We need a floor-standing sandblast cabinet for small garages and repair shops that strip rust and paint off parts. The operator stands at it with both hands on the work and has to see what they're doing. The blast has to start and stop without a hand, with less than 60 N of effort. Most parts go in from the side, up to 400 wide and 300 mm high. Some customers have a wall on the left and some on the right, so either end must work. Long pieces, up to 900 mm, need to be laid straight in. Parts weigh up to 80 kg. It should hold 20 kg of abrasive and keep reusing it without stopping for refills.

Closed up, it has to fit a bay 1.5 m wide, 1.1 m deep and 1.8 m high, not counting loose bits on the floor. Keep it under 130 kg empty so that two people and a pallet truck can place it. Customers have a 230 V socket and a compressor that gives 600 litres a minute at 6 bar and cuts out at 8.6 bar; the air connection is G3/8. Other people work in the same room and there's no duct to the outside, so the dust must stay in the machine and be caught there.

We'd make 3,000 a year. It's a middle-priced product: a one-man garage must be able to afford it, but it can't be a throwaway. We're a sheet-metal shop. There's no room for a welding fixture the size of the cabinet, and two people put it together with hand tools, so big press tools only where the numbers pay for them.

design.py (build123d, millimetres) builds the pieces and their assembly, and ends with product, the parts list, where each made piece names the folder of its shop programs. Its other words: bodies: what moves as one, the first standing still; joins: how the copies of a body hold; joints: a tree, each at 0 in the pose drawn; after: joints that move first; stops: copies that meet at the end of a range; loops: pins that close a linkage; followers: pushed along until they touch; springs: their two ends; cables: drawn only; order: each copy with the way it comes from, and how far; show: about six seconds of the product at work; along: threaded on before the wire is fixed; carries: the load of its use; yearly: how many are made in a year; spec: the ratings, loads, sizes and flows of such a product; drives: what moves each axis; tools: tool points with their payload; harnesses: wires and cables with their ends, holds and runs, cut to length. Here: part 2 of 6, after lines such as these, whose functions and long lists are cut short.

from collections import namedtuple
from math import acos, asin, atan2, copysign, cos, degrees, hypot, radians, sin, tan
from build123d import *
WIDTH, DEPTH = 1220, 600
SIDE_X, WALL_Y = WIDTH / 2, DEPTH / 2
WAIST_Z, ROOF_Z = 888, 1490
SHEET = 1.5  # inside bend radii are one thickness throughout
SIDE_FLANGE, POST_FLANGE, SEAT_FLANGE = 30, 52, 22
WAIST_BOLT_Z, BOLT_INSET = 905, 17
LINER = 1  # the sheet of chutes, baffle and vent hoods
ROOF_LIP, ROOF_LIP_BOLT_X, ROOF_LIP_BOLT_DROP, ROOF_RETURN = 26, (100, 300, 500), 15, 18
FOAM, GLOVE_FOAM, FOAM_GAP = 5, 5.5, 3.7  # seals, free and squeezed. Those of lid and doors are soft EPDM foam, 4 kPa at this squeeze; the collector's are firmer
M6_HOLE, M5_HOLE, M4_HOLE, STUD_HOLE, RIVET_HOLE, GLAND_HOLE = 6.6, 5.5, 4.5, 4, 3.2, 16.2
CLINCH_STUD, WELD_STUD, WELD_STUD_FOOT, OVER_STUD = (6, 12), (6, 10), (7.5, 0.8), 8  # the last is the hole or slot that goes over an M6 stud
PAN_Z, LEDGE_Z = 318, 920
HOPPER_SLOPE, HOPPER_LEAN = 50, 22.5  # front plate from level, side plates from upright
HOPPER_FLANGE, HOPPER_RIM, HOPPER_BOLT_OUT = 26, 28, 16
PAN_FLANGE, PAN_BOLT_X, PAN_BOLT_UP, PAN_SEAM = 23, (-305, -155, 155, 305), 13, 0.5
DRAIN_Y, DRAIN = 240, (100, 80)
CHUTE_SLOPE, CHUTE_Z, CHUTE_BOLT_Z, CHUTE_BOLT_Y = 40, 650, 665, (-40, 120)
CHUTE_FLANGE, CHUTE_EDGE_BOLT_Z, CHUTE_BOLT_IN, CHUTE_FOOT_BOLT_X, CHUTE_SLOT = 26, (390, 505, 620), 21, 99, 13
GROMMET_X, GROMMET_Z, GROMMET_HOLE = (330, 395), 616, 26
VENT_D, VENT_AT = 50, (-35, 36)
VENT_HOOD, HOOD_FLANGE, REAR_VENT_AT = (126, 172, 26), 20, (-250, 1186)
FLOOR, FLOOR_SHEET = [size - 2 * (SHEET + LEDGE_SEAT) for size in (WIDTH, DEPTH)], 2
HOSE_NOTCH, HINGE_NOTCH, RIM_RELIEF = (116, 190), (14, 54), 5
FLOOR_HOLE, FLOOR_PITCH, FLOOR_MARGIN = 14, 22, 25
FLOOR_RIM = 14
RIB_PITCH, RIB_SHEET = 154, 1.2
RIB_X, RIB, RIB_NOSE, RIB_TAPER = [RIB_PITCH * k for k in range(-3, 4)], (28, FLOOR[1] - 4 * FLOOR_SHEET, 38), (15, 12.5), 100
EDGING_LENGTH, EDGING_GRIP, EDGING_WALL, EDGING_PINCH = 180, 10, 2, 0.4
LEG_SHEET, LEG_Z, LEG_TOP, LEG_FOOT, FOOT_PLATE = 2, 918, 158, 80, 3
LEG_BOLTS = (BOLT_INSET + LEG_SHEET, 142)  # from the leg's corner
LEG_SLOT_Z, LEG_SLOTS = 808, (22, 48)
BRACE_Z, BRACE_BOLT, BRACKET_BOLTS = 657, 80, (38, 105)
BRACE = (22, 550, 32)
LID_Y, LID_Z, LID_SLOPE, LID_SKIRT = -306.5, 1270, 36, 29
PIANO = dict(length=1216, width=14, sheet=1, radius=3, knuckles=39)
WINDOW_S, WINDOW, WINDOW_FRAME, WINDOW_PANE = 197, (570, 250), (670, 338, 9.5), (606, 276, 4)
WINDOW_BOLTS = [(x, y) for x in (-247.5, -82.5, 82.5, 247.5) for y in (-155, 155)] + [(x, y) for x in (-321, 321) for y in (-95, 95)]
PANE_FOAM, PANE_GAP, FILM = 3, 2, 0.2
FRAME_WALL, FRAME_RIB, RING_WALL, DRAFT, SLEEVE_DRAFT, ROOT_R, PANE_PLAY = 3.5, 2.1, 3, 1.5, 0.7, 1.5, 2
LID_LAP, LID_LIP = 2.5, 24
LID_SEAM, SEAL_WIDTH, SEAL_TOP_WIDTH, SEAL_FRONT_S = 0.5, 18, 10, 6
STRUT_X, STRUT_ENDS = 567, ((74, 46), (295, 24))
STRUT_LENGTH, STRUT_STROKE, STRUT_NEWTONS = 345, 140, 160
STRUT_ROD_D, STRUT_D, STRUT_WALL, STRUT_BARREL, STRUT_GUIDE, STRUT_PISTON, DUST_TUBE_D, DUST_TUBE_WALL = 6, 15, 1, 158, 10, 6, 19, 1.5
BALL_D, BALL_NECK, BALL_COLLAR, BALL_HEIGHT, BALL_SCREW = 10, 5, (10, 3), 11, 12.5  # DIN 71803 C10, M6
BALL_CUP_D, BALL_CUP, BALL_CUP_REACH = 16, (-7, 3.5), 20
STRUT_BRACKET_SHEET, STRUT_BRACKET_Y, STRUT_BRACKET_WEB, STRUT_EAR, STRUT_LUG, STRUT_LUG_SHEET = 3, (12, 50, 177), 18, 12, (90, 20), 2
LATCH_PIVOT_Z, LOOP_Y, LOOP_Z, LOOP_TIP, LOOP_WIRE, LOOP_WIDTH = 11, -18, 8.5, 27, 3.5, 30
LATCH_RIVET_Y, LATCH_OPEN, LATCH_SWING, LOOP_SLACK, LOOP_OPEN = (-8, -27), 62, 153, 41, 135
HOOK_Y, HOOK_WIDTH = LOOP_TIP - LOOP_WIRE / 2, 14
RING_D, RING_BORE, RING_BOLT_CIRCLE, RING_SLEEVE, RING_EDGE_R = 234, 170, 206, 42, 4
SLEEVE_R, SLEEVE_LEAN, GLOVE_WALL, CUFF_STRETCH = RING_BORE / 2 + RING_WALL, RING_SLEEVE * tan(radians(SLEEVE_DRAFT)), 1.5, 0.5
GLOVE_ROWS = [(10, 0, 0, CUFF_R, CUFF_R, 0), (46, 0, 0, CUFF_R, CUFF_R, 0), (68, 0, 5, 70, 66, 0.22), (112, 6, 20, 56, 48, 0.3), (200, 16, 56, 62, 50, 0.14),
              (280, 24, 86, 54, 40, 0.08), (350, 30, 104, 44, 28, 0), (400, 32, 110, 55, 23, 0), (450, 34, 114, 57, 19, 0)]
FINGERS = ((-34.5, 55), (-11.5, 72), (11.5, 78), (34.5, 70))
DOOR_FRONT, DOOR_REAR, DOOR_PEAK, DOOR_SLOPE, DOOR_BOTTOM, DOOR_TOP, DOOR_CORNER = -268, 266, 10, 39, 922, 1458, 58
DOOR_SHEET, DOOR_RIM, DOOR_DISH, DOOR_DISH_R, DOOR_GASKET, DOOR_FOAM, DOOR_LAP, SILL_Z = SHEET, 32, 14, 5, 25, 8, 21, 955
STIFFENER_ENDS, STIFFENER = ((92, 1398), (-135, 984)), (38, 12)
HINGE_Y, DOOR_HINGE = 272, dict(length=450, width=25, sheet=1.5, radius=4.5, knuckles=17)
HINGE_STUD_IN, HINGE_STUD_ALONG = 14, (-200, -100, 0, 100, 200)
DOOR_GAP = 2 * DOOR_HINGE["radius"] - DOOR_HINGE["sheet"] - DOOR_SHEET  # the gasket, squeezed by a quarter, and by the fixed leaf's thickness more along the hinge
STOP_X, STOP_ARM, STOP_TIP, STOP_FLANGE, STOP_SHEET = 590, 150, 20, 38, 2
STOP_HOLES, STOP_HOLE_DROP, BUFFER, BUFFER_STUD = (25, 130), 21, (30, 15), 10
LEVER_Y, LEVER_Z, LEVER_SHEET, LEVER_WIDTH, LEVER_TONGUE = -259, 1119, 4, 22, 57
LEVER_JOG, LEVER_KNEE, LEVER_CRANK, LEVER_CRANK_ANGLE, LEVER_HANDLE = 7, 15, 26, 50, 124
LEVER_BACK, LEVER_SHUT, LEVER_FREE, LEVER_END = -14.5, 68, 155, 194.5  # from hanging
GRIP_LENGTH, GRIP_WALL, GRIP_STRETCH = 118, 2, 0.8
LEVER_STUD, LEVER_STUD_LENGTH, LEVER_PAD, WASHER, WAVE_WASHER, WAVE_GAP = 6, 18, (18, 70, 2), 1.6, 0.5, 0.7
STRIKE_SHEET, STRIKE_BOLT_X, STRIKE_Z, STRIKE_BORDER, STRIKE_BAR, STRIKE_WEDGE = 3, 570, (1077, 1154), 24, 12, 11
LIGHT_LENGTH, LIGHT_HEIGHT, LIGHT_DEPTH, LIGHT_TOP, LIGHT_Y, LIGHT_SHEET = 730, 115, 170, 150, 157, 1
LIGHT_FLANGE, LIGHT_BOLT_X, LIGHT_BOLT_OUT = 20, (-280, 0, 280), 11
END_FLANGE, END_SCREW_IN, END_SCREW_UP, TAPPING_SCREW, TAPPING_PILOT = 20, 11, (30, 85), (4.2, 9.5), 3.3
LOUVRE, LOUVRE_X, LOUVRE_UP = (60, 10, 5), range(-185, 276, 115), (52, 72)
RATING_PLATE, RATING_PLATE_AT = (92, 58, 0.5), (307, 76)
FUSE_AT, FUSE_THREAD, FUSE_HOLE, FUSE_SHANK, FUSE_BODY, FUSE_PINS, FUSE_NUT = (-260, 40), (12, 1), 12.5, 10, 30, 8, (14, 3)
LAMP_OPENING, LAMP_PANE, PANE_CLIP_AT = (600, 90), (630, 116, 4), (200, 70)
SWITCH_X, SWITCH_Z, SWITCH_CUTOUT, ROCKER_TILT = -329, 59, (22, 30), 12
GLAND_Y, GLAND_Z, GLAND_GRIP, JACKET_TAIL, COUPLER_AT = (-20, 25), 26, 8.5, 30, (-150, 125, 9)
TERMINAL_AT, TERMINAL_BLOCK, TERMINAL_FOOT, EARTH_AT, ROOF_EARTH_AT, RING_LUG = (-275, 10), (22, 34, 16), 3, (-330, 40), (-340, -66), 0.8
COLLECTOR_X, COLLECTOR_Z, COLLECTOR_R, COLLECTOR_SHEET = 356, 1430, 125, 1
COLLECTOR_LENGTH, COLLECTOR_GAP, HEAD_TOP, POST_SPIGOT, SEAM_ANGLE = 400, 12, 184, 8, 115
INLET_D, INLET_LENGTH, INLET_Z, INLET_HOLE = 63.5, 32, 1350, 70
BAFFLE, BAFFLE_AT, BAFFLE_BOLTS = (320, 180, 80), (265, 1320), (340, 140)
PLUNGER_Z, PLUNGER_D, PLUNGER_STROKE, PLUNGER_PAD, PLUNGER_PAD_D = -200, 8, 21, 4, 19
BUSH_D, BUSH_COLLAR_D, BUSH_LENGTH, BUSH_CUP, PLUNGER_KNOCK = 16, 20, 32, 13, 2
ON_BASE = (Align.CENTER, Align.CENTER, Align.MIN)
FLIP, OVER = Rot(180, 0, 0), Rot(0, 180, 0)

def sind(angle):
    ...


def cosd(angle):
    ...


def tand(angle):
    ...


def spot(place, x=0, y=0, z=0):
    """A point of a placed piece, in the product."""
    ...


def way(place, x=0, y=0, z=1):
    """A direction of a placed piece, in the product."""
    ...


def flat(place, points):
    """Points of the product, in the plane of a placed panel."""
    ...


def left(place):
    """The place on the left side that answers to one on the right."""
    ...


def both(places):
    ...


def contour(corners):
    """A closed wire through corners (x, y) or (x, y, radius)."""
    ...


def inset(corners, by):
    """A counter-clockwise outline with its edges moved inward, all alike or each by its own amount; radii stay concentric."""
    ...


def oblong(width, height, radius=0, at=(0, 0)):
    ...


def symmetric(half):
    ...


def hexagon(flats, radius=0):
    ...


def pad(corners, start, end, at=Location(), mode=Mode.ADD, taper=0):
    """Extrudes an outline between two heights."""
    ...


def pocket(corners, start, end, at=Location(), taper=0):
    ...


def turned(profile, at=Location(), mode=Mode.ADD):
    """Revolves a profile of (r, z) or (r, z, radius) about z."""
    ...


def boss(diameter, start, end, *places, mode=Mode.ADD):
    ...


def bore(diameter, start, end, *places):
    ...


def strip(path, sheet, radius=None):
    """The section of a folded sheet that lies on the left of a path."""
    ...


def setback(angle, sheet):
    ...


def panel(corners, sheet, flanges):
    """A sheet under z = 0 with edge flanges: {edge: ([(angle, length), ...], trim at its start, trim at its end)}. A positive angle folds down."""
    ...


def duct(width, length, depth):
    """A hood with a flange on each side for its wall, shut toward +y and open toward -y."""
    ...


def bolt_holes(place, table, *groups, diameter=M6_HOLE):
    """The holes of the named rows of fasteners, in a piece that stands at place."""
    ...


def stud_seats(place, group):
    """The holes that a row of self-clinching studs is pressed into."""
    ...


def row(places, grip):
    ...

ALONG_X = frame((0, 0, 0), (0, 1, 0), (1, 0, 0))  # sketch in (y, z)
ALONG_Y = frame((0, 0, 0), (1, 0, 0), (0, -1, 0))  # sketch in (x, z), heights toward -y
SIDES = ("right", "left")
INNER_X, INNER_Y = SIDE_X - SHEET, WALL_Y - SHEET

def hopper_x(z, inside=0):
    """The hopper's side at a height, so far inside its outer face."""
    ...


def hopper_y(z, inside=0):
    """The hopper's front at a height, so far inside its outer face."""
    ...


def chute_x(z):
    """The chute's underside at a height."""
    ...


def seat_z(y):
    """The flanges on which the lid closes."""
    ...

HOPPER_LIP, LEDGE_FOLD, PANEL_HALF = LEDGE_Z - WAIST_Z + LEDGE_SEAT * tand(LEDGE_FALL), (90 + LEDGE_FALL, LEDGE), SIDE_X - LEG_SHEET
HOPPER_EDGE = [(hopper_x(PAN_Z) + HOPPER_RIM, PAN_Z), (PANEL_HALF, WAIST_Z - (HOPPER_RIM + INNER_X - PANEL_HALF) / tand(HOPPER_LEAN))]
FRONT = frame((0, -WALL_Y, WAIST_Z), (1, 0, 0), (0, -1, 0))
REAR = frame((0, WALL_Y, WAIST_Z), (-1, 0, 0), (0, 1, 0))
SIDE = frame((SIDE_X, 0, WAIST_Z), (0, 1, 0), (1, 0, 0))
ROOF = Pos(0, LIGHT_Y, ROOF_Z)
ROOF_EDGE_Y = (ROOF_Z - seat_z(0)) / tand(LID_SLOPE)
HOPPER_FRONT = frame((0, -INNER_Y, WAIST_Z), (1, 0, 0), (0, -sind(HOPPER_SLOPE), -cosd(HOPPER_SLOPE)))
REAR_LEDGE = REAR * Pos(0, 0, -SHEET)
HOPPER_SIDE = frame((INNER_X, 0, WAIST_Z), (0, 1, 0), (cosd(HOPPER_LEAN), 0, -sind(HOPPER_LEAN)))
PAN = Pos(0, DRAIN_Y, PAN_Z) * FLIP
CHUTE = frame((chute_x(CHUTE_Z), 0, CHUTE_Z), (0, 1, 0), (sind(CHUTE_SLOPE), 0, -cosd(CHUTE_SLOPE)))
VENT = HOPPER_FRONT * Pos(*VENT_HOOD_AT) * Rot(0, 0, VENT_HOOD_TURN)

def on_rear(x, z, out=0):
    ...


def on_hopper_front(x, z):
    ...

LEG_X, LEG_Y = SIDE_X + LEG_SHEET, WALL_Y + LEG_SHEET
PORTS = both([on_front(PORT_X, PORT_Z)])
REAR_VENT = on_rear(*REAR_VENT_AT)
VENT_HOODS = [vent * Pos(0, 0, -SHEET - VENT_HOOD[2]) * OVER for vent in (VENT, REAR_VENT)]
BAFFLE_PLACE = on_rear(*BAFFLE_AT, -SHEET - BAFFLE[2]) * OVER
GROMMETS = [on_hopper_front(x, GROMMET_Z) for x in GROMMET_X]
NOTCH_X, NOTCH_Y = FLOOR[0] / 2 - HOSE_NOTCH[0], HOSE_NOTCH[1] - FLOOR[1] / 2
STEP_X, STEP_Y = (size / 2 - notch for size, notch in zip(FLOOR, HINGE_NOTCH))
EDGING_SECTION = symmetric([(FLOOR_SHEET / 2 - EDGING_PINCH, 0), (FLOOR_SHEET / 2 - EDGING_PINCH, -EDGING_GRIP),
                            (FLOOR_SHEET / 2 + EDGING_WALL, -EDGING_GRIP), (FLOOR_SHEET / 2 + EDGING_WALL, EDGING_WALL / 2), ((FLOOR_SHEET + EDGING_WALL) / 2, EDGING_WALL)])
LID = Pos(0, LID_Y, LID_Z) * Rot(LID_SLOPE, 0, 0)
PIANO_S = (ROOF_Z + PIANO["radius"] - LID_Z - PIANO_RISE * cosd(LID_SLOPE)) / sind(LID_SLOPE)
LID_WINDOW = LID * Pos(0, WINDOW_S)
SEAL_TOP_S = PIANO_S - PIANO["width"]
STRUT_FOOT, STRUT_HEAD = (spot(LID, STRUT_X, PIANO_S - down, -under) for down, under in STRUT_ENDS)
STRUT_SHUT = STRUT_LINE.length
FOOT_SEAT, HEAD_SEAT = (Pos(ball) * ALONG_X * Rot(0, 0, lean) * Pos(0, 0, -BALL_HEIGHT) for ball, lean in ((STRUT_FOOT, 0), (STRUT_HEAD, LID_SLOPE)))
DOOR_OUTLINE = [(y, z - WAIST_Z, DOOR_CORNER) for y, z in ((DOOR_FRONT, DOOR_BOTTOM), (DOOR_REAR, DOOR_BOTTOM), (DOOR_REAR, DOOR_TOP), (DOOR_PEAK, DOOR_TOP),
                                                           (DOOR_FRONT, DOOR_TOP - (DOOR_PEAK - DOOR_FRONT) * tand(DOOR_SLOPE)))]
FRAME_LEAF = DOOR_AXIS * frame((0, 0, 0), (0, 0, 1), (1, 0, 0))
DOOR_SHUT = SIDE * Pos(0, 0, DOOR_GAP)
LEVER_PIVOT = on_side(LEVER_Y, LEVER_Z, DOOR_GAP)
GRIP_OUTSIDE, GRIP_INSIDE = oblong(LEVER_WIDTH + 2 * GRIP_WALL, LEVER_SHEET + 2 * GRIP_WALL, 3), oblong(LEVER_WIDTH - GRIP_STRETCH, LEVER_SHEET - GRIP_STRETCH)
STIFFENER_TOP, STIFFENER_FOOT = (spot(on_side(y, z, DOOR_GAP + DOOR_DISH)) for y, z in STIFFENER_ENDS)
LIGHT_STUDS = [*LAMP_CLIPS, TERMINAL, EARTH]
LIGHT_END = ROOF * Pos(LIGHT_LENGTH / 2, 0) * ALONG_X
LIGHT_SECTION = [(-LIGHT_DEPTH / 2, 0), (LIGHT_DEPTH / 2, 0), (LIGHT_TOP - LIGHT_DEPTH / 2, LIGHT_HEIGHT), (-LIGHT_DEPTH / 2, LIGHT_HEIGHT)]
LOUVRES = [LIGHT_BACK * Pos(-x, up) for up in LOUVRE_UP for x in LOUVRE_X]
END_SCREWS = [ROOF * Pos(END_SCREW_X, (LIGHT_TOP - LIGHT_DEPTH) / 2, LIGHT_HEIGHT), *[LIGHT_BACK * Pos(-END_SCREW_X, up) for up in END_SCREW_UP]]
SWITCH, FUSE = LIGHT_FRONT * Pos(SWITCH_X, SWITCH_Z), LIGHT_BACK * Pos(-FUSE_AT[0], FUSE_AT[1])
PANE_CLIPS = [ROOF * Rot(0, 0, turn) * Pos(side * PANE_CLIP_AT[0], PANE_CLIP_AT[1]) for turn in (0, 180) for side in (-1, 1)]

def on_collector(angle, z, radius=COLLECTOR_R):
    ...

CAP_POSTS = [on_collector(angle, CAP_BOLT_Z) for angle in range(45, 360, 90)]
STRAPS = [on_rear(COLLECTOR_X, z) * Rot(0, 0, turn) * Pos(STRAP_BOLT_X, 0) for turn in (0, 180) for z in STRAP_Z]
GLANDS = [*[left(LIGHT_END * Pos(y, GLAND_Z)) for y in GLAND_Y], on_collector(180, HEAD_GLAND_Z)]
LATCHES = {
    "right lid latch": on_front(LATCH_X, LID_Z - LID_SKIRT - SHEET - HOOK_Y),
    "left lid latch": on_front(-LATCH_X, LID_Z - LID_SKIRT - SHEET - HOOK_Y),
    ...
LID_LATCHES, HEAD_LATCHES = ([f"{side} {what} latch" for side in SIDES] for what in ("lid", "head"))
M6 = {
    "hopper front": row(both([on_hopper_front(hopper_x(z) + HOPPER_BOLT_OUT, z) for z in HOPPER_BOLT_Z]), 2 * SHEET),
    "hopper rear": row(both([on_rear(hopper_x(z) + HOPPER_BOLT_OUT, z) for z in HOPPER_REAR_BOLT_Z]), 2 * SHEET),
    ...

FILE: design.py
# Studs, where the far side is out of reach or stays smooth: they stand out of the face given toward -z
CLINCH_STUDS = {
    "chute front": row(both([on_hopper_front(chute_x(z) - CHUTE_BOLT_IN, z) * Pos(0, 0, -SHEET) for z in CHUTE_EDGE_BOLT_Z]), LINER),
    "baffle": row([on_rear(*at, -SHEET) for at in oblong(*BAFFLE_BOLTS, at=BAFFLE_AT)], LINER),
    "light box": row([ROOF * Rot(0, 0, turn) * Pos(x, LIGHT_DEPTH / 2 + LIGHT_BOLT_OUT) * OVER for turn in (0, 180) for x in LIGHT_BOLT_X], LIGHT_SHEET),
    "collector": row(STRAPS, SHEET),
}
WELD_STUDS = {f"{side} hinge": row([leaf * Pos(x, HINGE_STUD_IN, -DOOR_HINGE["radius"]) for x in HINGE_STUD_ALONG], SHEET) for side, leaf in zip(SIDES, both([FRAME_LEAF]))}
BALL_STUDS = {"strut feet": row(both([FOOT_SEAT]), STRUT_BRACKET_SHEET), "strut heads": row(both([HEAD_SEAT]), STRUT_LUG_SHEET)}
STUDS = {**CLINCH_STUDS, **WELD_STUDS, **BALL_STUDS}
NUTS = {**M6, **STUDS}
RING_BOLTS = [Rot(0, 0, angle) * Pos(RING_BOLT_CIRCLE / 2, 0) for angle in range(0, 360, 60)]
RING_HEIGHT = FOAM_GAP + RING_WALL
M4 = {
    "window": row([LID_WINDOW * Pos(x, y, WINDOW_FRAME[2]) for x, y in WINDOW_BOLTS], WINDOW_FRAME[2] + SHEET),
    "glove rings": row([port * at * Pos(0, 0, RING_HEIGHT) for port in PORTS for at in RING_BOLTS], RING_HEIGHT + SHEET),
    "pane clips": row([clip * Pos(0, 0, -SHEET) * FLIP for clip in PANE_CLIPS], 2 * SHEET),
}
OWN_SCREW = {"strut brackets": "Screw M6x16", "front corners": "Button screw", "pane clips": "Screw M4x10"}  # the last rows of their tables
RIVETS = {name: row([LATCHES[name] * Pos(0, y, SHEET) for y in LATCH_RIVET_Y], SHEET + wall)
          for names, wall in (([*LID_LATCHES, "hatch latch"], SHEET), (HEAD_LATCHES, COLLECTOR_SHEET)) for name in names}
SHELL_HOLES = [(on_collector(270, INLET_Z - COLLECTOR_Z), INLET_D + 0.2), (on_collector(90, PLUNGER_Z), BUSH_D + 0.1),
               *[(head, RIVET_HOLE) for name in HEAD_LATCHES for head, _ in RIVETS[name]]]
HEAD_HOLES = [(GLANDS[2], GLAND_HOLE), *[(post, POST_SPIGOT + 0.1) for post in CAP_POSTS]]


# ---------------------------------------------------------------- shell

def make_front_panel():
    top = seat_z(-WALL_Y) - WAIST_Z
    with BuildPart() as front:
        panel(oblong(2 * PANEL_HALF, top, at=(0, top / 2)), SHEET, {2: ([(90 - LID_SLOPE, SEAT_FLANGE)], SIDE_FLANGE - SHEET, SIDE_FLANGE - SHEET)})
        bore(2 * SLEEVE_R + 1, -SHEET, 0, *[FRONT.inverse() * port for port in PORTS])
        bolt_holes(FRONT, M6, "waist", "front corners", "legs", "strikes")
        bolt_holes(FRONT, M4, "glove rings", diameter=M4_HOLE)
        bolt_holes(FRONT, RIVETS, *LID_LATCHES, diameter=RIVET_HOLE)
    return front.part


def make_rear_panel():
    """The back of chamber and hopper in one. Its vent and the hopper's let in 45 l/s at 250 Pa, or 35 at 150 Pa while the gun blows."""
    with BuildPart() as rear:
        pad(symmetric([(x, z - WAIST_Z) for x, z in (*HOPPER_EDGE, (PANEL_HALF, ROOF_Z - 2 * SHEET))]), -SHEET, 0)
        bore(INLET_HOLE, -SHEET, 0, REAR.inverse() * on_rear(COLLECTOR_X, INLET_Z))
        bore(VENT_D, -SHEET, 0, REAR.inverse() * REAR_VENT * Pos(0, VENT_AT[1]))
        bolt_holes(REAR, M6, "waist", "corners", "roof lip", "legs", "rear legs", "rear vent hood", "hopper rear", "chute rear", "pan rear", "hatch hinge", "door stops")
        bolt_holes(REAR, STUDS, "collector", diameter=OVER_STUD)
        stud_seats(REAR, "baffle")
    return rear.part


def make_side_frame_right():
    top = ROOF_Z - SHEET
    corners = [(-INNER_Y, WAIST_Z), (INNER_Y, WAIST_Z), (INNER_Y, top), (ROOF_EDGE_Y - SHEET / tand(LID_SLOPE), top), (-INNER_Y, seat_z(-INNER_Y))]
    flange = [(90, SIDE_FLANGE)]
    with BuildPart() as side:
        panel([(y, z - WAIST_Z) for y, z in corners], SHEET, {1: (flange, 0, 0.5), 2: (flange, 0.5, 0.5), 3: (flange, 0.5, 0.5), 4: ([(90, POST_FLANGE)], 0.5, 0)})
        pocket(inset(DOOR_OUTLINE, [SILL_Z - DOOR_BOTTOM, *[DOOR_LAP] * 4]), -SHEET, 0)
        bolt_holes(SIDE, M6, "waist", "corners", "front corners", "legs", "roof", "strut brackets", "strikes")
        bolt_holes(SIDE, STUDS, "right hinge", diameter=OVER_STUD)
    return side.part


def mirrored(part):
    with BuildPart() as other:
        add(mirror(part, Plane.YZ, mode=Mode.PRIVATE))
    return other.part


def make_side_frame_left():
    return mirrored(make_side_frame_right())


def make_roof():
    """Its rear lip laps the rear panel and is bolted to it. A return on the front flange stiffens the edge that carries the lid's hinge."""
    corners = [(-SIDE_X, ROOF_EDGE_Y, 0), (SIDE_X, ROOF_EDGE_Y, 0), (SIDE_X, WALL_Y + SHEET, 0), (-SIDE_X, WALL_Y + SHEET, 0)]
    seat = [(LID_SLOPE, SEAT_FLANGE), (90 - LID_SLOPE, ROOF_RETURN)]
    with BuildPart() as roof:
        panel(flat(ROOF, corners), SHEET, {0: (seat, SIDE_FLANGE + 0.5, SIDE_FLANGE + 0.5), 2: ([(90, ROOF_LIP)], 0, 0)})
        pocket(oblong(*LAMP_OPENING, 20), -SHEET, 0)
        bore(STUD_HOLE, -SHEET, 0, Pos(*ROOF_EARTH_AT))
        bolt_holes(ROOF, M6, "roof", "strut brackets", "roof lip", "lid hinge")
        stud_seats(ROOF, "light box")
        bolt_holes(ROOF, M4, "pane clips", diameter=M4_HOLE)
    return roof.part


def make_outlet_baffle():
    """Open below. The air rises in it at 1.8 m/s, so that grains from about 0.2 mm fall back."""
    with BuildPart() as baffle:
        duct(*BAFFLE)
        bolt_holes(BAFFLE_PLACE, STUDS, "baffle", diameter=OVER_STUD)
    return baffle.part


# ---------------------------------------------------------------- hopper and work floor

def make_hopper_front():
    lip = [(90 - HOPPER_SLOPE, HOPPER_LIP), LEDGE_FOLD]
    with BuildPart() as plate:
        panel(symmetric([(x, (z - WAIST_Z) / sind(HOPPER_SLOPE)) for x, z in (*HOPPER_EDGE, (PANEL_HALF, WAIST_Z))]), SHEET, {2: (lip, POST_FLANGE, POST_FLANGE)})
        bore(VENT_D, -SHEET, 0, HOPPER_FRONT.inverse() * VENT * Pos(*VENT_AT))
        bore(GROMMET_HOLE, -SHEET, 0, *[HOPPER_FRONT.inverse() * at for at in GROMMETS])
        bolt_holes(HOPPER_FRONT, M6, "hopper front", "pan front", "vent hood", "waist", "legs")
        stud_seats(HOPPER_FRONT, "chute front")
        bolt_holes(HOPPER_FRONT, RIVETS, "hatch latch", diameter=RIVET_HOLE)
    return plate.part


def make_rear_ledge():
    """Carries the work floor."""
    with BuildPart() as ledge:
        panel(oblong(2 * (PANEL_HALF - SIDE_FLANGE), HOPPER_LIP, at=(0, HOPPER_LIP / 2)), SHEET, {2: ([LEDGE_FOLD], 0, 0)})
        bolt_holes(REAR_LEDGE, M6, "waist", "legs")
    return ledge.part


def make_hopper_side_right():
    """Its flanges lap the seams from the bottom edge right up to the waist, where they taper out under the corner posts."""
    rear_y = INNER_Y - SHEET
    corners = [(hopper_x(z), y, z) for y, z in ((hopper_y(PAN_Z, 2 * SHEET), PAN_Z), (rear_y, PAN_Z), (rear_y, WAIST_Z), (hopper_y(WAIST_Z, 2 * SHEET), WAIST_Z))]
    front_fold = degrees(acos(-way(HOPPER_SIDE).dot(way(HOPPER_FRONT))))
    with BuildPart() as plate:
        panel(flat(HOPPER_SIDE, corners), SHEET, {1: ([(-90, HOPPER_FLANGE)], 1, 8), 2: ([(HOPPER_LEAN, HOPPER_LIP), LEDGE_FOLD], 1, 1), 3: ([(-front_fold, HOPPER_FLANGE)], 10, 5)})
        for foot in (on_rear(0, PAN_Z), on_hopper_front(0, PAN_Z)):
            pocket(oblong(WIDTH, HOPPER_FLANGE, at=(0, -HOPPER_FLANGE / 2)), -2 * SHEET, 0, HOPPER_SIDE.inverse() * foot)
        pocket(oblong(2 * HOPPER_FLANGE, DEPTH, at=(PANEL_HALF + HOPPER_FLANGE, 0)), PAN_Z, WAIST_Z - 2 * SHEET, HOPPER_SIDE.inverse())
        bolt_holes(HOPPER_SIDE, M6, "hopper front", "hopper rear", "rear legs", "pan ends", "chutes", "waist", "legs")
    return plate.part


def make_hopper_side_left():
    return mirrored(make_hopper_side_right())


def make_hopper_pan():
    """A tray that holds the abrasive by itself: its flanges run on to meet, and the four corners are welded shut. The welds are left undrawn."""
    x, front_y, rear_y = hopper_x(PAN_Z, SHEET), hopper_y(PAN_Z, SHEET), INNER_Y
    folds = (90, 90 - HOPPER_LEAN, HOPPER_SLOPE, 90 - HOPPER_LEAN)
    rear_z, end_z, front_z = ([PAN_Z + reach * sind(angle) for reach in (setback(angle, SHEET), PAN_FLANGE)] for angle in folds[:3])
    rear = symmetric([(hopper_x(z, SHEET + PAN_SEAM), rear_y, z) for z in rear_z])
    front = symmetric([(hopper_x(z, SHEET + PAN_SEAM), hopper_y(z, SHEET), z) for z in front_z])
    end = [*[(hopper_x(z, SHEET), hopper_y(z, 2 * SHEET + PAN_SEAM), z) for z in end_z], *[(hopper_x(z, SHEET), rear_y - SHEET - PAN_SEAM, z) for z in end_z[::-1]]]
    with BuildPart() as pan:
        panel(flat(PAN, [(-x, rear_y, 0), (x, rear_y, 0), (x, front_y, 0), (-x, front_y, 0)]), SHEET, {k: ([(angle, PAN_FLANGE)], 0.5, 0.5) for k, angle in enumerate(folds)})
        for wall, corners in ((REAR, rear), (HOPPER_FRONT, front), (HOPPER_SIDE, end), (left(HOPPER_SIDE), symmetric(end)[len(end):])):
            pad(flat(wall, corners), -2 * SHEET, -SHEET, PAN.inverse() * wall)
        pocket(oblong(*DRAIN, 10), -SHEET, 0)
        bolt_holes(PAN, M6, "pan front", "pan rear", "pan ends", "chute feet", "hatch hinge")
    return pan.part


def make_chute_right():
    """Leads the abrasive along the trough to the drain. A tray: its four flanges are bedded and bolted on pan, rear panel, hopper side and hopper front,
    and its foot is stepped to fit between the pan's flanges. It slides in down the side, and its slots take the front's studs."""
    foot_z, step_z = PAN_Z + SHEET, PAN_Z + PAN_FLANGE * sind(HOPPER_SLOPE) + SHEET
    valley = [(hopper_y(z, inside), z) for z, inside in ((CHUTE_Z, SHEET), (step_z, SHEET), (step_z, 2 * SHEET), (foot_z, 2 * SHEET + PAN_SEAM))]
    corners = [(chute_x(z), y, z) for y, z in ((INNER_Y, foot_z), (INNER_Y, CHUTE_Z), *valley)]
    folds = {0: (90, (PAN_FLANGE - SHEET) / sind(CHUTE_SLOPE), 0.5), 1: (90 - HOPPER_LEAN - CHUTE_SLOPE, 0.5, 0.5),
             2: (degrees(acos(way(CHUTE).dot(way(HOPPER_FRONT)))), 0.5, 0), 5: (CHUTE_SLOPE, 0.5, 1)}
    with BuildPart() as chute:
        panel(flat(CHUTE, corners), LINER, {edge: ([(angle, CHUTE_FLANGE)], *trims) for edge, (angle, *trims) in folds.items()})
        bolt_holes(CHUTE, M6, "chutes", "chute rear", "chute feet")
        with BuildSketch(*[Plane(CHUTE.inverse() * stud) for stud in heads(STUDS, "chute front")]) as slots:
            SlotCenterPoint(Vector(tand(HOPPER_LEAN), sind(HOPPER_SLOPE)).normalized() * (-CHUTE_SLOT / 2), (0, 0), OVER_STUD)
        extrude(slots.sketch, amount=-LINER, mode=Mode.SUBTRACT)
    return chute.part


def make_chute_left():
    return mirrored(make_chute_right())


def make_vent_hood():
    """Keeps falling and flying abrasive out of an air vent."""
    with BuildPart() as hood:
        duct(*VENT_HOOD)
        bolt_holes(VENT_HOODS[0], M6, "vent hood")
    return hood.part


def floor_corners():
    x, y = FLOOR[0] / 2, FLOOR[1] / 2
    return [(-x, -y), (NOTCH_X, -y), (NOTCH_X, NOTCH_Y), (x, NOTCH_Y), *symmetric([(x, STEP_Y), (STEP_X, STEP_Y), (STEP_X, y)])]


def floor_holes():
    x, y, rise = FLOOR[0] / 2, FLOOR[1] / 2, FLOOR_PITCH * sind(60)
    columns, rows = int(x / FLOOR_PITCH), int((y - FLOOR_MARGIN) / rise)
    centres = [((i + j % 2 / 2) * FLOOR_PITCH, j * rise) for j in range(-rows, rows + 1) for i in range(-columns, columns + 1)]
    return [(a, b) for a, b in centres
            if min(x - abs(a), max(NOTCH_X - a, b - NOTCH_Y), max(STEP_X - abs(a), STEP_Y - b)) > FLOOR_MARGIN and all(abs(a - rib) > RIB[0] / 2 + 2 for rib in RIB_X)]


def floor_tray():
    """The floor without its holes: it stands on the ledges on four turned-down rims, and a fifth stiffens the hoses' notch."""
    rim = [(90, FLOOR_RIM)]
    with BuildPart(mode=Mode.PRIVATE) as tray:
        panel(floor_corners(), FLOOR_SHEET, {0: (rim, 0.5, 0), 2: (rim, RIM_RELIEF, 0.5), 3: (rim, 0.5, 0), 6: (rim, 0, 0), 9: (rim, 0, 0.5)})
        folds = inset(floor_corners(), setback(90, FLOOR_SHEET))
        with Locations(folds[0], folds[3]):
            Box(1, 1, 2 * FLOOR_SHEET, mode=Mode.SUBTRACT)  # square corner notches
    return tray.part


def make_work_floor():
    """Perforated, with plain bands over its ribs. The right front corner is notched for the hoses, and the rear corners to pass the door hinges' studs
    when the floor is tilted up and drawn out at a door."""
    with BuildPart() as floor:
        add(floor_tray())
        bore(FLOOR_HOLE, -FLOOR_SHEET - 1, 1, *[Pos(*at) for at in floor_holes()])
    return floor.part


def channel(width, height, sheet):
    """A U section that hangs under its web."""
    return strip([(width / 2, -height), (width / 2, 0), (-width / 2, 0), (-width / 2, -height)], sheet)


def make_floor_rib():
    """Runs from rim to rim: its noses stand on the front and rear ledges."""
    (width, length, height), (nose, depth) = RIB, RIB_NOSE
    notch = [(length / 2, -height), (length / 2, -depth), (length / 2 - nose, -depth, 3), (length / 2 - nose - RIB_TAPER, -height)]
    with BuildPart() as rib:
        pad(channel(width, height, RIB_SHEET), -length / 2, length / 2, ALONG_Y)
        for turn in (0, 180):
            pocket(notch, -width, width, Rot(0, 0, turn) * ALONG_X)
    return rib.part


def make_floor_edging():
    """A rubber U profile, pushed on the notch's cut edge where the hoses rub."""
    with BuildPart() as edging:
        pad(EDGING_SECTION, -EDGING_LENGTH / 2, EDGING_LENGTH / 2)
    return edging.part


def make_grommet(hole, inside):
    r, rim = hole / 2, hole / 2 + 4
    with BuildPart() as grommet:
        turned([(inside / 2, 3, 1), (rim, 3, 2), (rim, 0), (r, 0), (r, -SHEET), (r + 1.5, -SHEET), (r - 1, -SHEET - 3), (inside / 2, -SHEET - 3, 1)])
    return grommet.part


# ---------------------------------------------------------------- stand

def make_leg():
    """A tapered angle about its outer corner, pierced alike on both faces so that it fits any corner."""
    faces = (ALONG_Y * Pos(0, 0, -LEG_SHEET), ALONG_X)
    with BuildPart() as leg:
        pad(strip([(0, LEG_TOP), (0, 0), (LEG_TOP, 0)], LEG_SHEET), FOOT_PLATE, LEG_Z)
        with BuildSketch(*map(Plane, faces)):
            Polygon((LEG_FOOT, FOOT_PLATE), (LEG_TOP, FOOT_PLATE), (LEG_TOP, LEG_Z), align=None)
            with Locations(*[(at, WAIST_BOLT_Z) for at in LEG_BOLTS], *[(at, BRACE_Z) for at in BRACKET_BOLTS]):
                Circle(M6_HOLE / 2)
            with Locations(*[(at, LEG_SLOT_Z) for at in LEG_SLOTS], (BRACE_BOLT, BRACE_Z)):
                SlotOverall(16, 7)
        extrude(amount=LEG_SHEET, mode=Mode.SUBTRACT)
    return leg.part


def make_foot_plate():
    with BuildPart() as foot:
        pad(oblong(LEG_FOOT, LEG_FOOT, 2 * LEG_SHEET, (LEG_FOOT / 2, LEG_FOOT / 2)), 0, FOOT_PLATE)
        bore(11, 0, FOOT_PLATE, Pos(50, 50))  # for an M10 floor anchor
    return foot.part


def make_leg_brace():
    flange, length, height = BRACE
    with BuildPart() as brace:
        pad(strip([(0, -height / 2), (0, height / 2), (-flange, height / 2)], LEG_SHEET), -length / 2, length / 2, ALONG_Y)
        bore(M6_HOLE, -LEG_SHEET, 0, *[ALONG_X * Pos(end * (LEG_Y - BRACE_BOLT), 0) for end in (-1, 1)])
    return brace.part


# ---------------------------------------------------------------- lid, window and latches

def make_lid():
    """The side lips run on over the ends of the front skirt, and these two corners are welded shut; the welds are left undrawn."""
    half, length, fold = SIDE_X + LID_LAP, PIANO_S - PIANO["radius"] - 1.5, 90 - LID_SLOPE
    ear = [(2 * SHEET, -2 * SHEET), *[(z / tand(fold), z) for z in (-2 * SHEET, -LID_LIP)], (2 * SHEET, -LID_LIP)]
    with BuildPart() as lid:
        panel(oblong(2 * half, length, at=(0, length / 2)), SHEET, {0: ([(fold, LID_SKIRT)], 0.5, 0.5), 1: ([(90, LID_LIP)], 0.5, 0), 3: ([(90, LID_LIP)], 0, 0.5)})
        for side in (-1, 1):
            pad(ear, side * (half - SHEET), side * half, ALONG_X)
        pad(symmetric([(half - SHEET - LID_SEAM, s) for s in (-LID_SKIRT, -2 * SHEET)]), -SHEET, 0, Rot(fold, 0, 0))
        pocket(oblong(*WINDOW, 10, (0, WINDOW_S)), -SHEET, 0)
        bolt_holes(LID, M4, "window", diameter=M4_HOLE)
    return lid.part


def make_strut_lug():
    """An angle about its ball stud, spot-welded under the lid beside the seal."""
    (length, foot), top = STRUT_LUG, STRUT_ENDS[1][1] - SHEET - STRUT_LUG_SHEET
    with BuildPart() as lug:
        panel(symmetric([(STRUT_EAR, -STRUT_EAR, STRUT_EAR), (length / 2, top - STRUT_EAR), (length / 2, top)]), STRUT_LUG_SHEET, {2: ([(-90, foot)], 0, 0)})
        bore(M6_HOLE, -STRUT_LUG_SHEET, 0)
    return lug.part


def make_strut_bracket_right():
    """An arm about its ball stud. Its flange lies under the side frame's, on two of the roof's screws, and reaches up to the lid's hinge."""
    ear, top, flange = STRUT_EAR, ROOF_Z - 2 * SHEET - STRUT_BRACKET_SHEET - STRUT_FOOT.Z, SIDE_X - BOLT_INSET + STRUT_EAR - spot(FOOT_SEAT).X
    (front, knee, rear), web = (y - STRUT_FOOT.Y for y in STRUT_BRACKET_Y), STRUT_BRACKET_WEB
    corners = [(rear, top - web), (rear, top), (front, top), (front, top - web, 8), (-ear, ear / 2, 8), (-ear, -ear, 8), (ear / 2, -ear, 8), (knee, top - 2 * web, 30)]
    with BuildPart() as bracket:
        panel(corners, STRUT_BRACKET_SHEET, {1: ([(-90, flange)], 0, 0)})
        bore(M6_HOLE, -STRUT_BRACKET_SHEET, 0)
        bolt_holes(FOOT_SEAT, M6, "strut brackets")
    return bracket.part


def make_strut_bracket_left():
    return mirrored(make_strut_bracket_right())


def ball_cup(z, sense):
    """A strut's end fitting round a ball at z, open toward -y."""
    boss(BALL_CUP_D, *BALL_CUP, Pos(0, 0, z) * ALONG_Y)
    boss(BALL_D, z + sense * (BALL_D / 2 + 1), z + sense * BALL_CUP_REACH)
    with Locations((0, 0, z)):
        Sphere(BALL_D / 2 + 0.05, rotation=(90, 0, 0), mode=Mode.SUBTRACT)


def make_strut_rod():
    """From the ball at its foot: rod, piston, and the tube that keeps the grit off the rod over the whole stroke."""
    piston = STRUT_LENGTH - BALL_CUP_REACH - STRUT_BARREL + STRUT_GUIDE
    with BuildPart() as rod:
        boss(DUST_TUBE_D, BALL_CUP_REACH, piston)
        bore(DUST_TUBE_D - 2 * DUST_TUBE_WALL, BALL_CUP_REACH + DUST_TUBE_WALL, piston)
        boss(STRUT_ROD_D, BALL_CUP_REACH, piston)
        boss(STRUT_D - 2 * STRUT_WALL - 0.1, piston, piston + STRUT_PISTON)
        ball_cup(0, 1)
    return rod.part


def make_strut_cylinder():
    """As it stands on the rod when the lid is shut."""
    top = STRUT_SHUT - BALL_CUP_REACH
    mouth = top - STRUT_BARREL
    with BuildPart() as cylinder:
        boss(STRUT_D, mouth, top)
        bore(STRUT_ROD_D + 0.1, mouth, mouth + STRUT_GUIDE)
        bore(STRUT_D - 2 * STRUT_WALL, mouth + STRUT_GUIDE, top - STRUT_WALL)
        ball_cup(STRUT_SHUT, -1)
    return cylinder.part


def make_ball_stud():
    with BuildPart() as stud:
        boss(6, -BALL_SCREW, 0)
        pad(hexagon(BALL_COLLAR[0]), 0, BALL_COLLAR[1])
        boss(BALL_NECK, 0, BALL_HEIGHT)
        with Locations((0, 0, BALL_HEIGHT)):
            Sphere(BALL_D / 2)
    return stud.part


def make_window_frame():
    """A moulded channel whose web laps the pane; a rib locates the pane and bosses take the screws."""
    width, height, thick = WINDOW_FRAME
    under = thick - FRAME_WALL
    rim, nest = oblong(width, height, 18), inset(oblong(*WINDOW_PANE[:2], 3), -PANE_PLAY)
    with BuildPart() as window:
        pad(rim, 0, thick, taper=DRAFT)
        fillet(window.edges().group_by(Axis.Z)[-1], FRAME_WALL)
        pocket(inset(rim, FRAME_WALL), 0, under, taper=DRAFT)
        pad(inset(nest, -FRAME_RIB), under, 0, taper=SLEEVE_DRAFT)
        pocket(nest, 0, under, taper=SLEEVE_DRAFT)
        with Locations(*WINDOW_BOLTS):
            Cone(4.4, 4.6, under, align=ON_BASE)
        fillet(window.edges().filter_by_position(Axis.Z, under - 0.01, under + 0.01), ROOT_R)
        pocket(oblong(*WINDOW, 10), 0, thick, taper=-DRAFT)
        fillet(window.edges(Select.LAST).group_by(Axis.Z)[-1], 2)
        bore(M4_HOLE, 0, thick, *[Pos(*at) for at in WINDOW_BOLTS])
    return window.part


def make_sheet(width, height, thick, radius=0, opening=None):
    with BuildPart() as sheet:
        pad(oblong(width, height, radius), 0, thick)
        if opening:
            pocket(oblong(*opening), 0, thick)
    return sheet.part


def make_ring(outside, inside, thick):
    with BuildPart() as ring:
        boss(outside, 0, thick)
        bore(inside, 0, thick)
    return ring.part


def make_window_pane():
    return make_sheet(*WINDOW_PANE, 5)

def make_window_film():
    return make_sheet(WINDOW[0] - 2, WINDOW[1] - 2, FILM, 10)


def make_window_gasket():
    return make_sheet(*WINDOW_PANE[:2], PANE_FOAM, 5, (*WINDOW, 10))


def make_lid_seal_front():
    return make_sheet(WIDTH - 6, SEAL_WIDTH, FOAM)


def make_lid_seal_side():
    return make_sheet(SEAL_WIDTH, SEAL_TOP_S - SEAL_FRONT_S - SEAL_WIDTH, FOAM)


def make_lid_seal_top():
    """Lies on the hinge's leaf."""
    return make_sheet(WIDTH - 6, SEAL_TOP_WIDTH, FOAM - PIANO["sheet"])


def make_hinge_leaf(length, width, sheet, radius, knuckles, pinned, holes=()):
    """One leaf of a stock hinge about x: the pinned leaf lies toward +y, the other toward -y."""
    side, step = 1 if pinned else -1, length / knuckles
    places = [Pos((k + 0.5) * step - length / 2, 0) for k in range(0 if pinned else 1, knuckles, 2)]
    with BuildPart() as leaf:
        pad(oblong(length - 0.4, width - radius - 0.5, at=(0, side * (width + radius + 0.5) / 2)), -radius, sheet - radius)
        with BuildSketch(*[Plane(place * ALONG_X) for place in places]):
            Circle(radius)
            with Locations((side * radius, sheet / 2 - radius)):
                Rectangle(2 * radius, sheet)
        extrude(amount=step / 2 - 0.2, both=True)
        if pinned:
            boss(2 * (radius - sheet) - 0.2, 1 - length / 2, length / 2 - 1, ALONG_X)
        else:
            bore(2 * (radius - sheet) - 0.1, -length / 2, length / 2, ALONG_X)
        if holes:
            bore(M6_HOLE, -radius, 0, *[Pos(*at) for at in holes])
    return leaf.part


def make_latch_keeper():
    """A J hook; the loop bears on it at y = 0."""
    with BuildPart() as keeper:
        pad(strip([(3.5, 10), (-SHEET, 10), (-SHEET, 0), (20, 0)], SHEET), -HOOK_WIDTH / 2, HOOK_WIDTH / 2, ALONG_X)
    return keeper.part


def make_latch_base():
    pivot = ALONG_X * Pos(0, LATCH_PIVOT_Z)
    with BuildPart() as base:
        pad([(-6, 0), (5, 0), (5, 15, 4), (-6, 15, 4)], -7, 7, ALONG_X)
        boss(4, -10, 10, pivot)
        pocket(oblong(11, 14), SHEET, 16)
        pad(symmetric([(9, -33, 3), (9, -14), (7, -12), (7, -5)]), 0, SHEET)
        bore(RIVET_HOLE, 0, SHEET, *[Pos(0, y) for y in LATCH_RIVET_Y])
    return base.part


def make_drum_latch_base():
    """Its foot is curved to the collector's shell."""
    with BuildPart() as base:
        add(make_latch_base())
        extrude(base.faces().sort_by(Axis.Z)[0], 1)
        bore(2 * COLLECTOR_R, -50, 50, Pos(0, 0, -COLLECTOR_R) * ALONG_Y)
    return base.part


def make_latch_lever():
    with BuildPart() as lever:
        pad([(4.5, 6.5, 4), (4.5, 15.5, 4), (-53, 15.5, 3), (-53, 9, 2), (-32, SHEET), (-24, SHEET)], -8.7, 8.7, ALONG_X)
        pocket([(6, 0), (6, 17), (-30, 17), (-30, 14), (-54, 14), (-54, 0)], -7.2, 7.2, ALONG_X)
        pocket(oblong(11, 17, 1.5, (0, -41.5)), LATCH_PIVOT_Z, 16)
        bore(4.1, -9, 9, ALONG_X * Pos(0, LATCH_PIVOT_Z), ALONG_X * Pos(LOOP_Y, LOOP_Z))
    return lever.part


def make_latch_loop():
    """Trunnion, threaded shank and triangular loop, about the trunnion."""
    tip = LOOP_TIP - LOOP_Y
    path = contour([(0, tip - 23, 3), (LOOP_WIDTH / 2 + 1, tip, 3), (-LOOP_WIDTH / 2 - 1, tip, 3)])
    with BuildPart() as loop:
        with BuildSketch(Plane(path @ 0, z_dir=path % 0)):
            Circle(LOOP_WIRE / 2)
        sweep(path=path)
        boss(3, 21 - tip, 5.5, ALONG_Y)
        boss(8, -7, 7, ALONG_X)
        boss(4, -9.5, 9.5, ALONG_X)
    return loop.part


# ---------------------------------------------------------------- glove ports

def make_glove_ring():
    """A hollow flange for the seal, and a sleeve through the panel for the cuff."""
    r, inside = RING_D / 2, RING_BORE / 2
    with BuildPart() as ring:
        turned([(r, 0), (r - 0.3, RING_HEIGHT, RING_EDGE_R), (inside, RING_HEIGHT, RING_EDGE_R), (inside - SLEEVE_LEAN, -RING_SLEEVE), (SLEEVE_R - SLEEVE_LEAN, -RING_SLEEVE),
                (SLEEVE_R, FOAM_GAP, ROOT_R), (r - RING_WALL - 0.2, FOAM_GAP, RING_EDGE_R / 2), (r - RING_WALL, 0)])
        with Locations(*RING_BOLTS):
            Cone(4.4, 4.6, FOAM_GAP, align=ON_BASE)
        fillet(ring.edges().filter_by_position(Axis.Z, FOAM_GAP - 0.01, FOAM_GAP + 0.01).group_by(SortBy.LENGTH)[0], ROOT_R)
        bore(M4_HOLE, 0, RING_HEIGHT, *RING_BOLTS)
    return ring.part


def make_glove_seal():
    return make_ring(RING_BOLT_CIRCLE - 10, 2 * SLEEVE_R + 3, GLOVE_FOAM)


def glove_skin(less, mode):
    """Sleeve, palm, fingers and thumb, so much under their outer size."""
    sections = []
    for k, (depth, aside, drop, wide, high, folds) in enumerate(GLOVE_ROWS):
        waves = [(a, 1 + folds * (0.6 * cosd(3 * a + 110 * k) + 0.4 * cosd(5 * a - 150 * k))) for a in range(0, 360, 18)]
        depth -= less * (k == len(GLOVE_ROWS) - 1)
        points = [Vector(-aside + (wide * wave - less) * cosd(a), -drop + (high * wave - less) * sind(a), -depth) for a, wave in waves]
        sections.append(Face(Wire(Edge.make_spline(points, periodic=True, parameters=list(range(len(points) + 1))))))
    loft(sections, ruled=True, mode=mode)
    depth, aside, drop = GLOVE_ROWS[-1][:3]
    knuckles, r = Pos(-aside, -drop, 5 - depth) * OVER, 10.5 - less
    for place, length in [*[(Pos(x, 0), length) for x, length in FINGERS], (Pos(22, 4, -62) * Rot(0, 50, 0), 85)]:
        turned([(0, 0), (r, 0), (r, length - less, r - 1), (0, length - less)], knuckles * place, mode)


def make_glove_right():
    with BuildPart() as glove:
        glove_skin(0, Mode.ADD)
        glove_skin(GLOVE_WALL, Mode.SUBTRACT)
    return glove.part


def make_worm_clip(diameter, width):
    """DIN 3017, tightened a little into what it holds: band, worm housing and hexagon screw."""
    worm = Pos(0, diameter / 2 + 5) * ALONG_X
    with BuildPart() as clip:
        boss(diameter + 1.2, -width / 2, width / 2)
        pad(oblong(width + 1, 10, 3), -width / 2 - 2, width / 2 + 2, worm)
        pad(hexagon(7), 0, width / 2 + 9, worm)
        bore(diameter - 0.4, -width, width)
    return clip.part


# ---------------------------------------------------------------- side doors

def door_form(lift, beyond=0):
    """All that lies behind one face of the pressed door: its inner face at lift 0, its outer one a sheet higher."""
    with BuildPart(mode=Mode.PRIVATE) as form:
        pad(inset(DOOR_OUTLINE, -beyond), -DOOR_RIM, lift)
        pad(inset(DOOR_OUTLINE, DOOR_RIM - lift * tand(22.5)), lift, lift + DOOR_DISH, taper=45)
        levels = form.faces().filter_by(Plane.XY).sort_by(Axis.Z)
        fillet(levels[1].inner_wires()[0].edges(), DOOR_DISH_R + DOOR_SHEET - lift)
        fillet(form.faces().sort_by(Axis.Z)[-1].edges(), DOOR_DISH_R + lift)
    return form.part


def make_door_right():
    """A pressed dish with a flat rim for the gasket; z = 0 is the rim's inner face."""
    with BuildPart() as door:
        add(door_form(DOOR_SHEET))
        add(door_form(0), mode=Mode.SUBTRACT)
        bore(LEVER_STUD, 0, DOOR_SHEET, DOOR_SHUT.inverse() * LEVER_PIVOT)
    return door.part


def make_door_left():
    return mirrored(make_door_right())


def make_door_gasket():
    with BuildPart() as gasket:
        pad(DOOR_OUTLINE, -DOOR_FOAM / 2, DOOR_FOAM / 2)
        pocket(inset(DOOR_OUTLINE, DOOR_GASKET), -DOOR_FOAM / 2, DOOR_FOAM / 2)
    return gasket.part


def make_door_stiffener():
    """A channel, spot-welded by its web across the inside of the door."""
    half = (STIFFENER_TOP - STIFFENER_FOOT).length / 2
    with BuildPart() as stiffener:
        pad(channel(*STIFFENER, DOOR_SHEET), -half, half, ALONG_X)
    return stiffener.part


def make_door_stop():
    """A gusset on the rear wall that catches the open door before its hinge binds. Both arms are alike, so that it fits either side."""
    flange = [(90, STOP_FLANGE)]
    with BuildPart() as stop:
        panel([(0, 0), (0, STOP_ARM), (-STOP_TIP, STOP_ARM), (-STOP_ARM, STOP_TIP), (-STOP_ARM, 0)], STOP_SHEET, {0: (flange, 0.5, 0), 4: (flange, 0, 0.5)})
        bore(M6_HOLE, -STOP_SHEET, 0, *[arm * Pos(sense * at, -STOP_HOLE_DROP) for arm, sense in ((ALONG_X, 1), (ALONG_Y, -1)) for at in STOP_HOLES])
    return stop.part


def make_door_buffer():
    """Rubber, bonded to a disc with an M6 stud."""
    with BuildPart() as buffer:
        boss(BUFFER[0], 0, BUFFER[1])
        fillet(buffer.edges().sort_by(Axis.Z)[-1], 2)
        boss(6, -BUFFER_STUD, 0)
    return buffer.part


def make_door_lever_right():
    """The tongue stands over the pivot; the handle is cranked to pass the door's dish."""
    half = LEVER_WIDTH / 2
    corners = [(-half - LEVER_JOG, -LEVER_KNEE), (half - LEVER_JOG, -LEVER_KNEE), (half - LEVER_JOG, -11), (half, -5, 5), (half, LEVER_TONGUE, 4), (-half, LEVER_TONGUE, 4),
               (-half, 2, 5), (-half - LEVER_JOG, -10, 5)]
    with BuildPart() as lever:
        panel(corners, LEVER_SHEET, {0: ([(-LEVER_CRANK_ANGLE, LEVER_CRANK), (LEVER_CRANK_ANGLE, LEVER_HANDLE)], 0, 0)})
        bore(LEVER_STUD + 0.2, -LEVER_SHEET, 0)
    return lever.part


def make_door_lever_left():
    return mirrored(make_door_lever_right())


def make_lever_pad():
    """Spreads the lever's pull over the door's rim."""
    with BuildPart() as plate:
        pad(oblong(*LEVER_PAD[:2], 4), 0, LEVER_PAD[2])
        bore(M6_HOLE, 0, LEVER_PAD[2])
    return plate.part


def make_lever_grip():
    """A length of soft extruded sleeve, pushed on tight."""
    with BuildPart() as grip:
        pad(GRIP_OUTSIDE, -GRIP_WALL, GRIP_LENGTH)
        pocket(GRIP_INSIDE, -GRIP_WALL, GRIP_LENGTH)
    return grip.part


def make_strike_plate():
    """From its lower screw. The window's outer edge is the wedge that the lever's tongue climbs."""
    height, wall = STRIKE_Z[1] - STRIKE_Z[0], SIDE_X - STRIKE_BOLT_X
    touch_x = wall + DOOR_GAP + DOOR_SHEET + LEVER_PAD[2] + LEVER_SHEET
    touch_y = LEVER_Z - STRIKE_Z[0] + (WALL_Y + STRIKE_SHEET + LEVER_Y) / tand(LEVER_SHUT) + LEVER_WIDTH / 2 / sind(LEVER_SHUT)

    def wedge(y, out, radius):
        return touch_x + (touch_y - y) * tand(STRIKE_WEDGE) + out, y, radius

    with BuildPart() as strike:
        pad([(-20, -STRIKE_BORDER, 3), wedge(-STRIKE_BORDER, STRIKE_BAR, 6), wedge(height + STRIKE_BORDER, STRIKE_BAR, 6), (-20, height + STRIKE_BORDER, 3)], -STRIKE_SHEET / 2, STRIKE_SHEET / 2)
        pocket([(wall, 0, 1.5), wedge(0, 0, 1.5), wedge(height, 0, 1.5), (wall, height, 1.5)], -STRIKE_SHEET, STRIKE_SHEET)
        with BuildSketch():
            with Locations((5, 0), (5, height)):
                SlotOverall(22, M6_HOLE)  # sets the gasket's squeeze
        extrude(amount=STRIKE_SHEET, both=True, mode=Mode.SUBTRACT)
    return strike.part


# ---------------------------------------------------------------- light box

def plain_hood():
    """The light box's hood before its louvres are formed. Its flanges are slotted for the roof's studs."""
    front, rear, rear_top, front_top = LIGHT_SECTION
    heel = rear[0] + (rear_top[0] - rear[0]) * LIGHT_SHEET / LIGHT_HEIGHT
    path = [(rear[0] + LIGHT_FLANGE, LIGHT_SHEET), (heel, LIGHT_SHEET), rear_top, front_top, (front[0], LIGHT_SHEET), (front[0] - LIGHT_FLANGE, LIGHT_SHEET)]
    with BuildPart(mode=Mode.PRIVATE) as hood:
        pad(strip(path, LIGHT_SHEET), -LIGHT_LENGTH / 2, LIGHT_LENGTH / 2, ALONG_X)
        pocket(oblong(*SWITCH_CUTOUT), -LIGHT_SHEET, 0, ROOF.inverse() * SWITCH)
        bore(STUD_HOLE, -LIGHT_SHEET, 0, *[ROOF.inverse() * stud for stud in LIGHT_STUDS])
        bore(M5_HOLE, -LIGHT_SHEET, 0, *[ROOF.inverse() * screw for screw in both(END_SCREWS)])
        bore(FUSE_HOLE, -LIGHT_SHEET, 0, ROOF.inverse() * FUSE)
        with BuildSketch(*[Plane(ROOF.inverse() * stud) for stud in heads(STUDS, "light box")]) as slots:
            SlotCenterPoint((0, OVER_STUD), (0, 0), OVER_STUD)
        extrude(slots.sketch, amount=-LIGHT_SHEET, mode=Mode.SUBTRACT)
    return hood.part


def make_light_hood():
    """The louvres in its back open downward, so that no dust settles through them."""
    length, width, height = LOUVRE
    with BuildPart() as hood:
        add(plain_hood())
        for sunk, mode in ((0, Mode.ADD), (LIGHT_SHEET, Mode.SUBTRACT)):
            with Locations(*[ROOF.inverse() * louvre * Pos(0, 0, height / 2 - sunk) * Rot(90, 0, 0) for louvre in LOUVRES]):
                Wedge(length, height, width, height, width, length - height, width, mode=mode)
    return hood.part


def make_light_end_right():
    """Tucked into the hood on bare laps, and held and earthed by three tapping screws on lock washers.
    To reach lamps and pane, the box's six nuts come off from outside and it is laid over on the roof."""
    flange = [(90, END_FLANGE)]
    with BuildPart() as end:
        panel(inset(LIGHT_SECTION, [0.3, *[LIGHT_SHEET] * 3]), SHEET, {1: (flange, 3, 0.5), 2: (flange, 0.5, 0.5), 3: (flange, 0.5, 3)})
        bore(TAPPING_PILOT, -3 * LIGHT_SHEET, 0, *[LIGHT_END.inverse() * screw for screw in END_SCREWS])
    return end.part


def make_light_end_left():
    with BuildPart() as end:
        add(mirrored(make_light_end_right()))
        bore(GLAND_HOLE, -SHEET, 0, *[Pos(-y, GLAND_Z) for y in GLAND_Y])  # M16 glands
    return end.part


def make_rating_plate():
    return make_sheet(*RATING_PLATE, 3)


def make_lamp_pane():
    return make_sheet(*LAMP_PANE, 5)


def make_lamp_film():
    return make_sheet(LAMP_OPENING[0] - 2, LAMP_OPENING[1] - 2, FILM, 20)


def make_lamp_gasket():
    return make_sheet(*LAMP_PANE[:2], PANE_FOAM, 5, (*LAMP_OPENING, 20))


def make_pane_clip():
    """A Z clip about its screw, which presses the lamp pane on its gasket."""
    height = LAMP_PANE[2] + PANE_GAP
    with BuildPart() as clip:
        pad(strip([(-23, height), (-9.5, height), (-9.5, 0), (8, 0)], SHEET), -30, 30, ALONG_X)
        bore(M4_HOLE, 0, SHEET)
    return clip.part
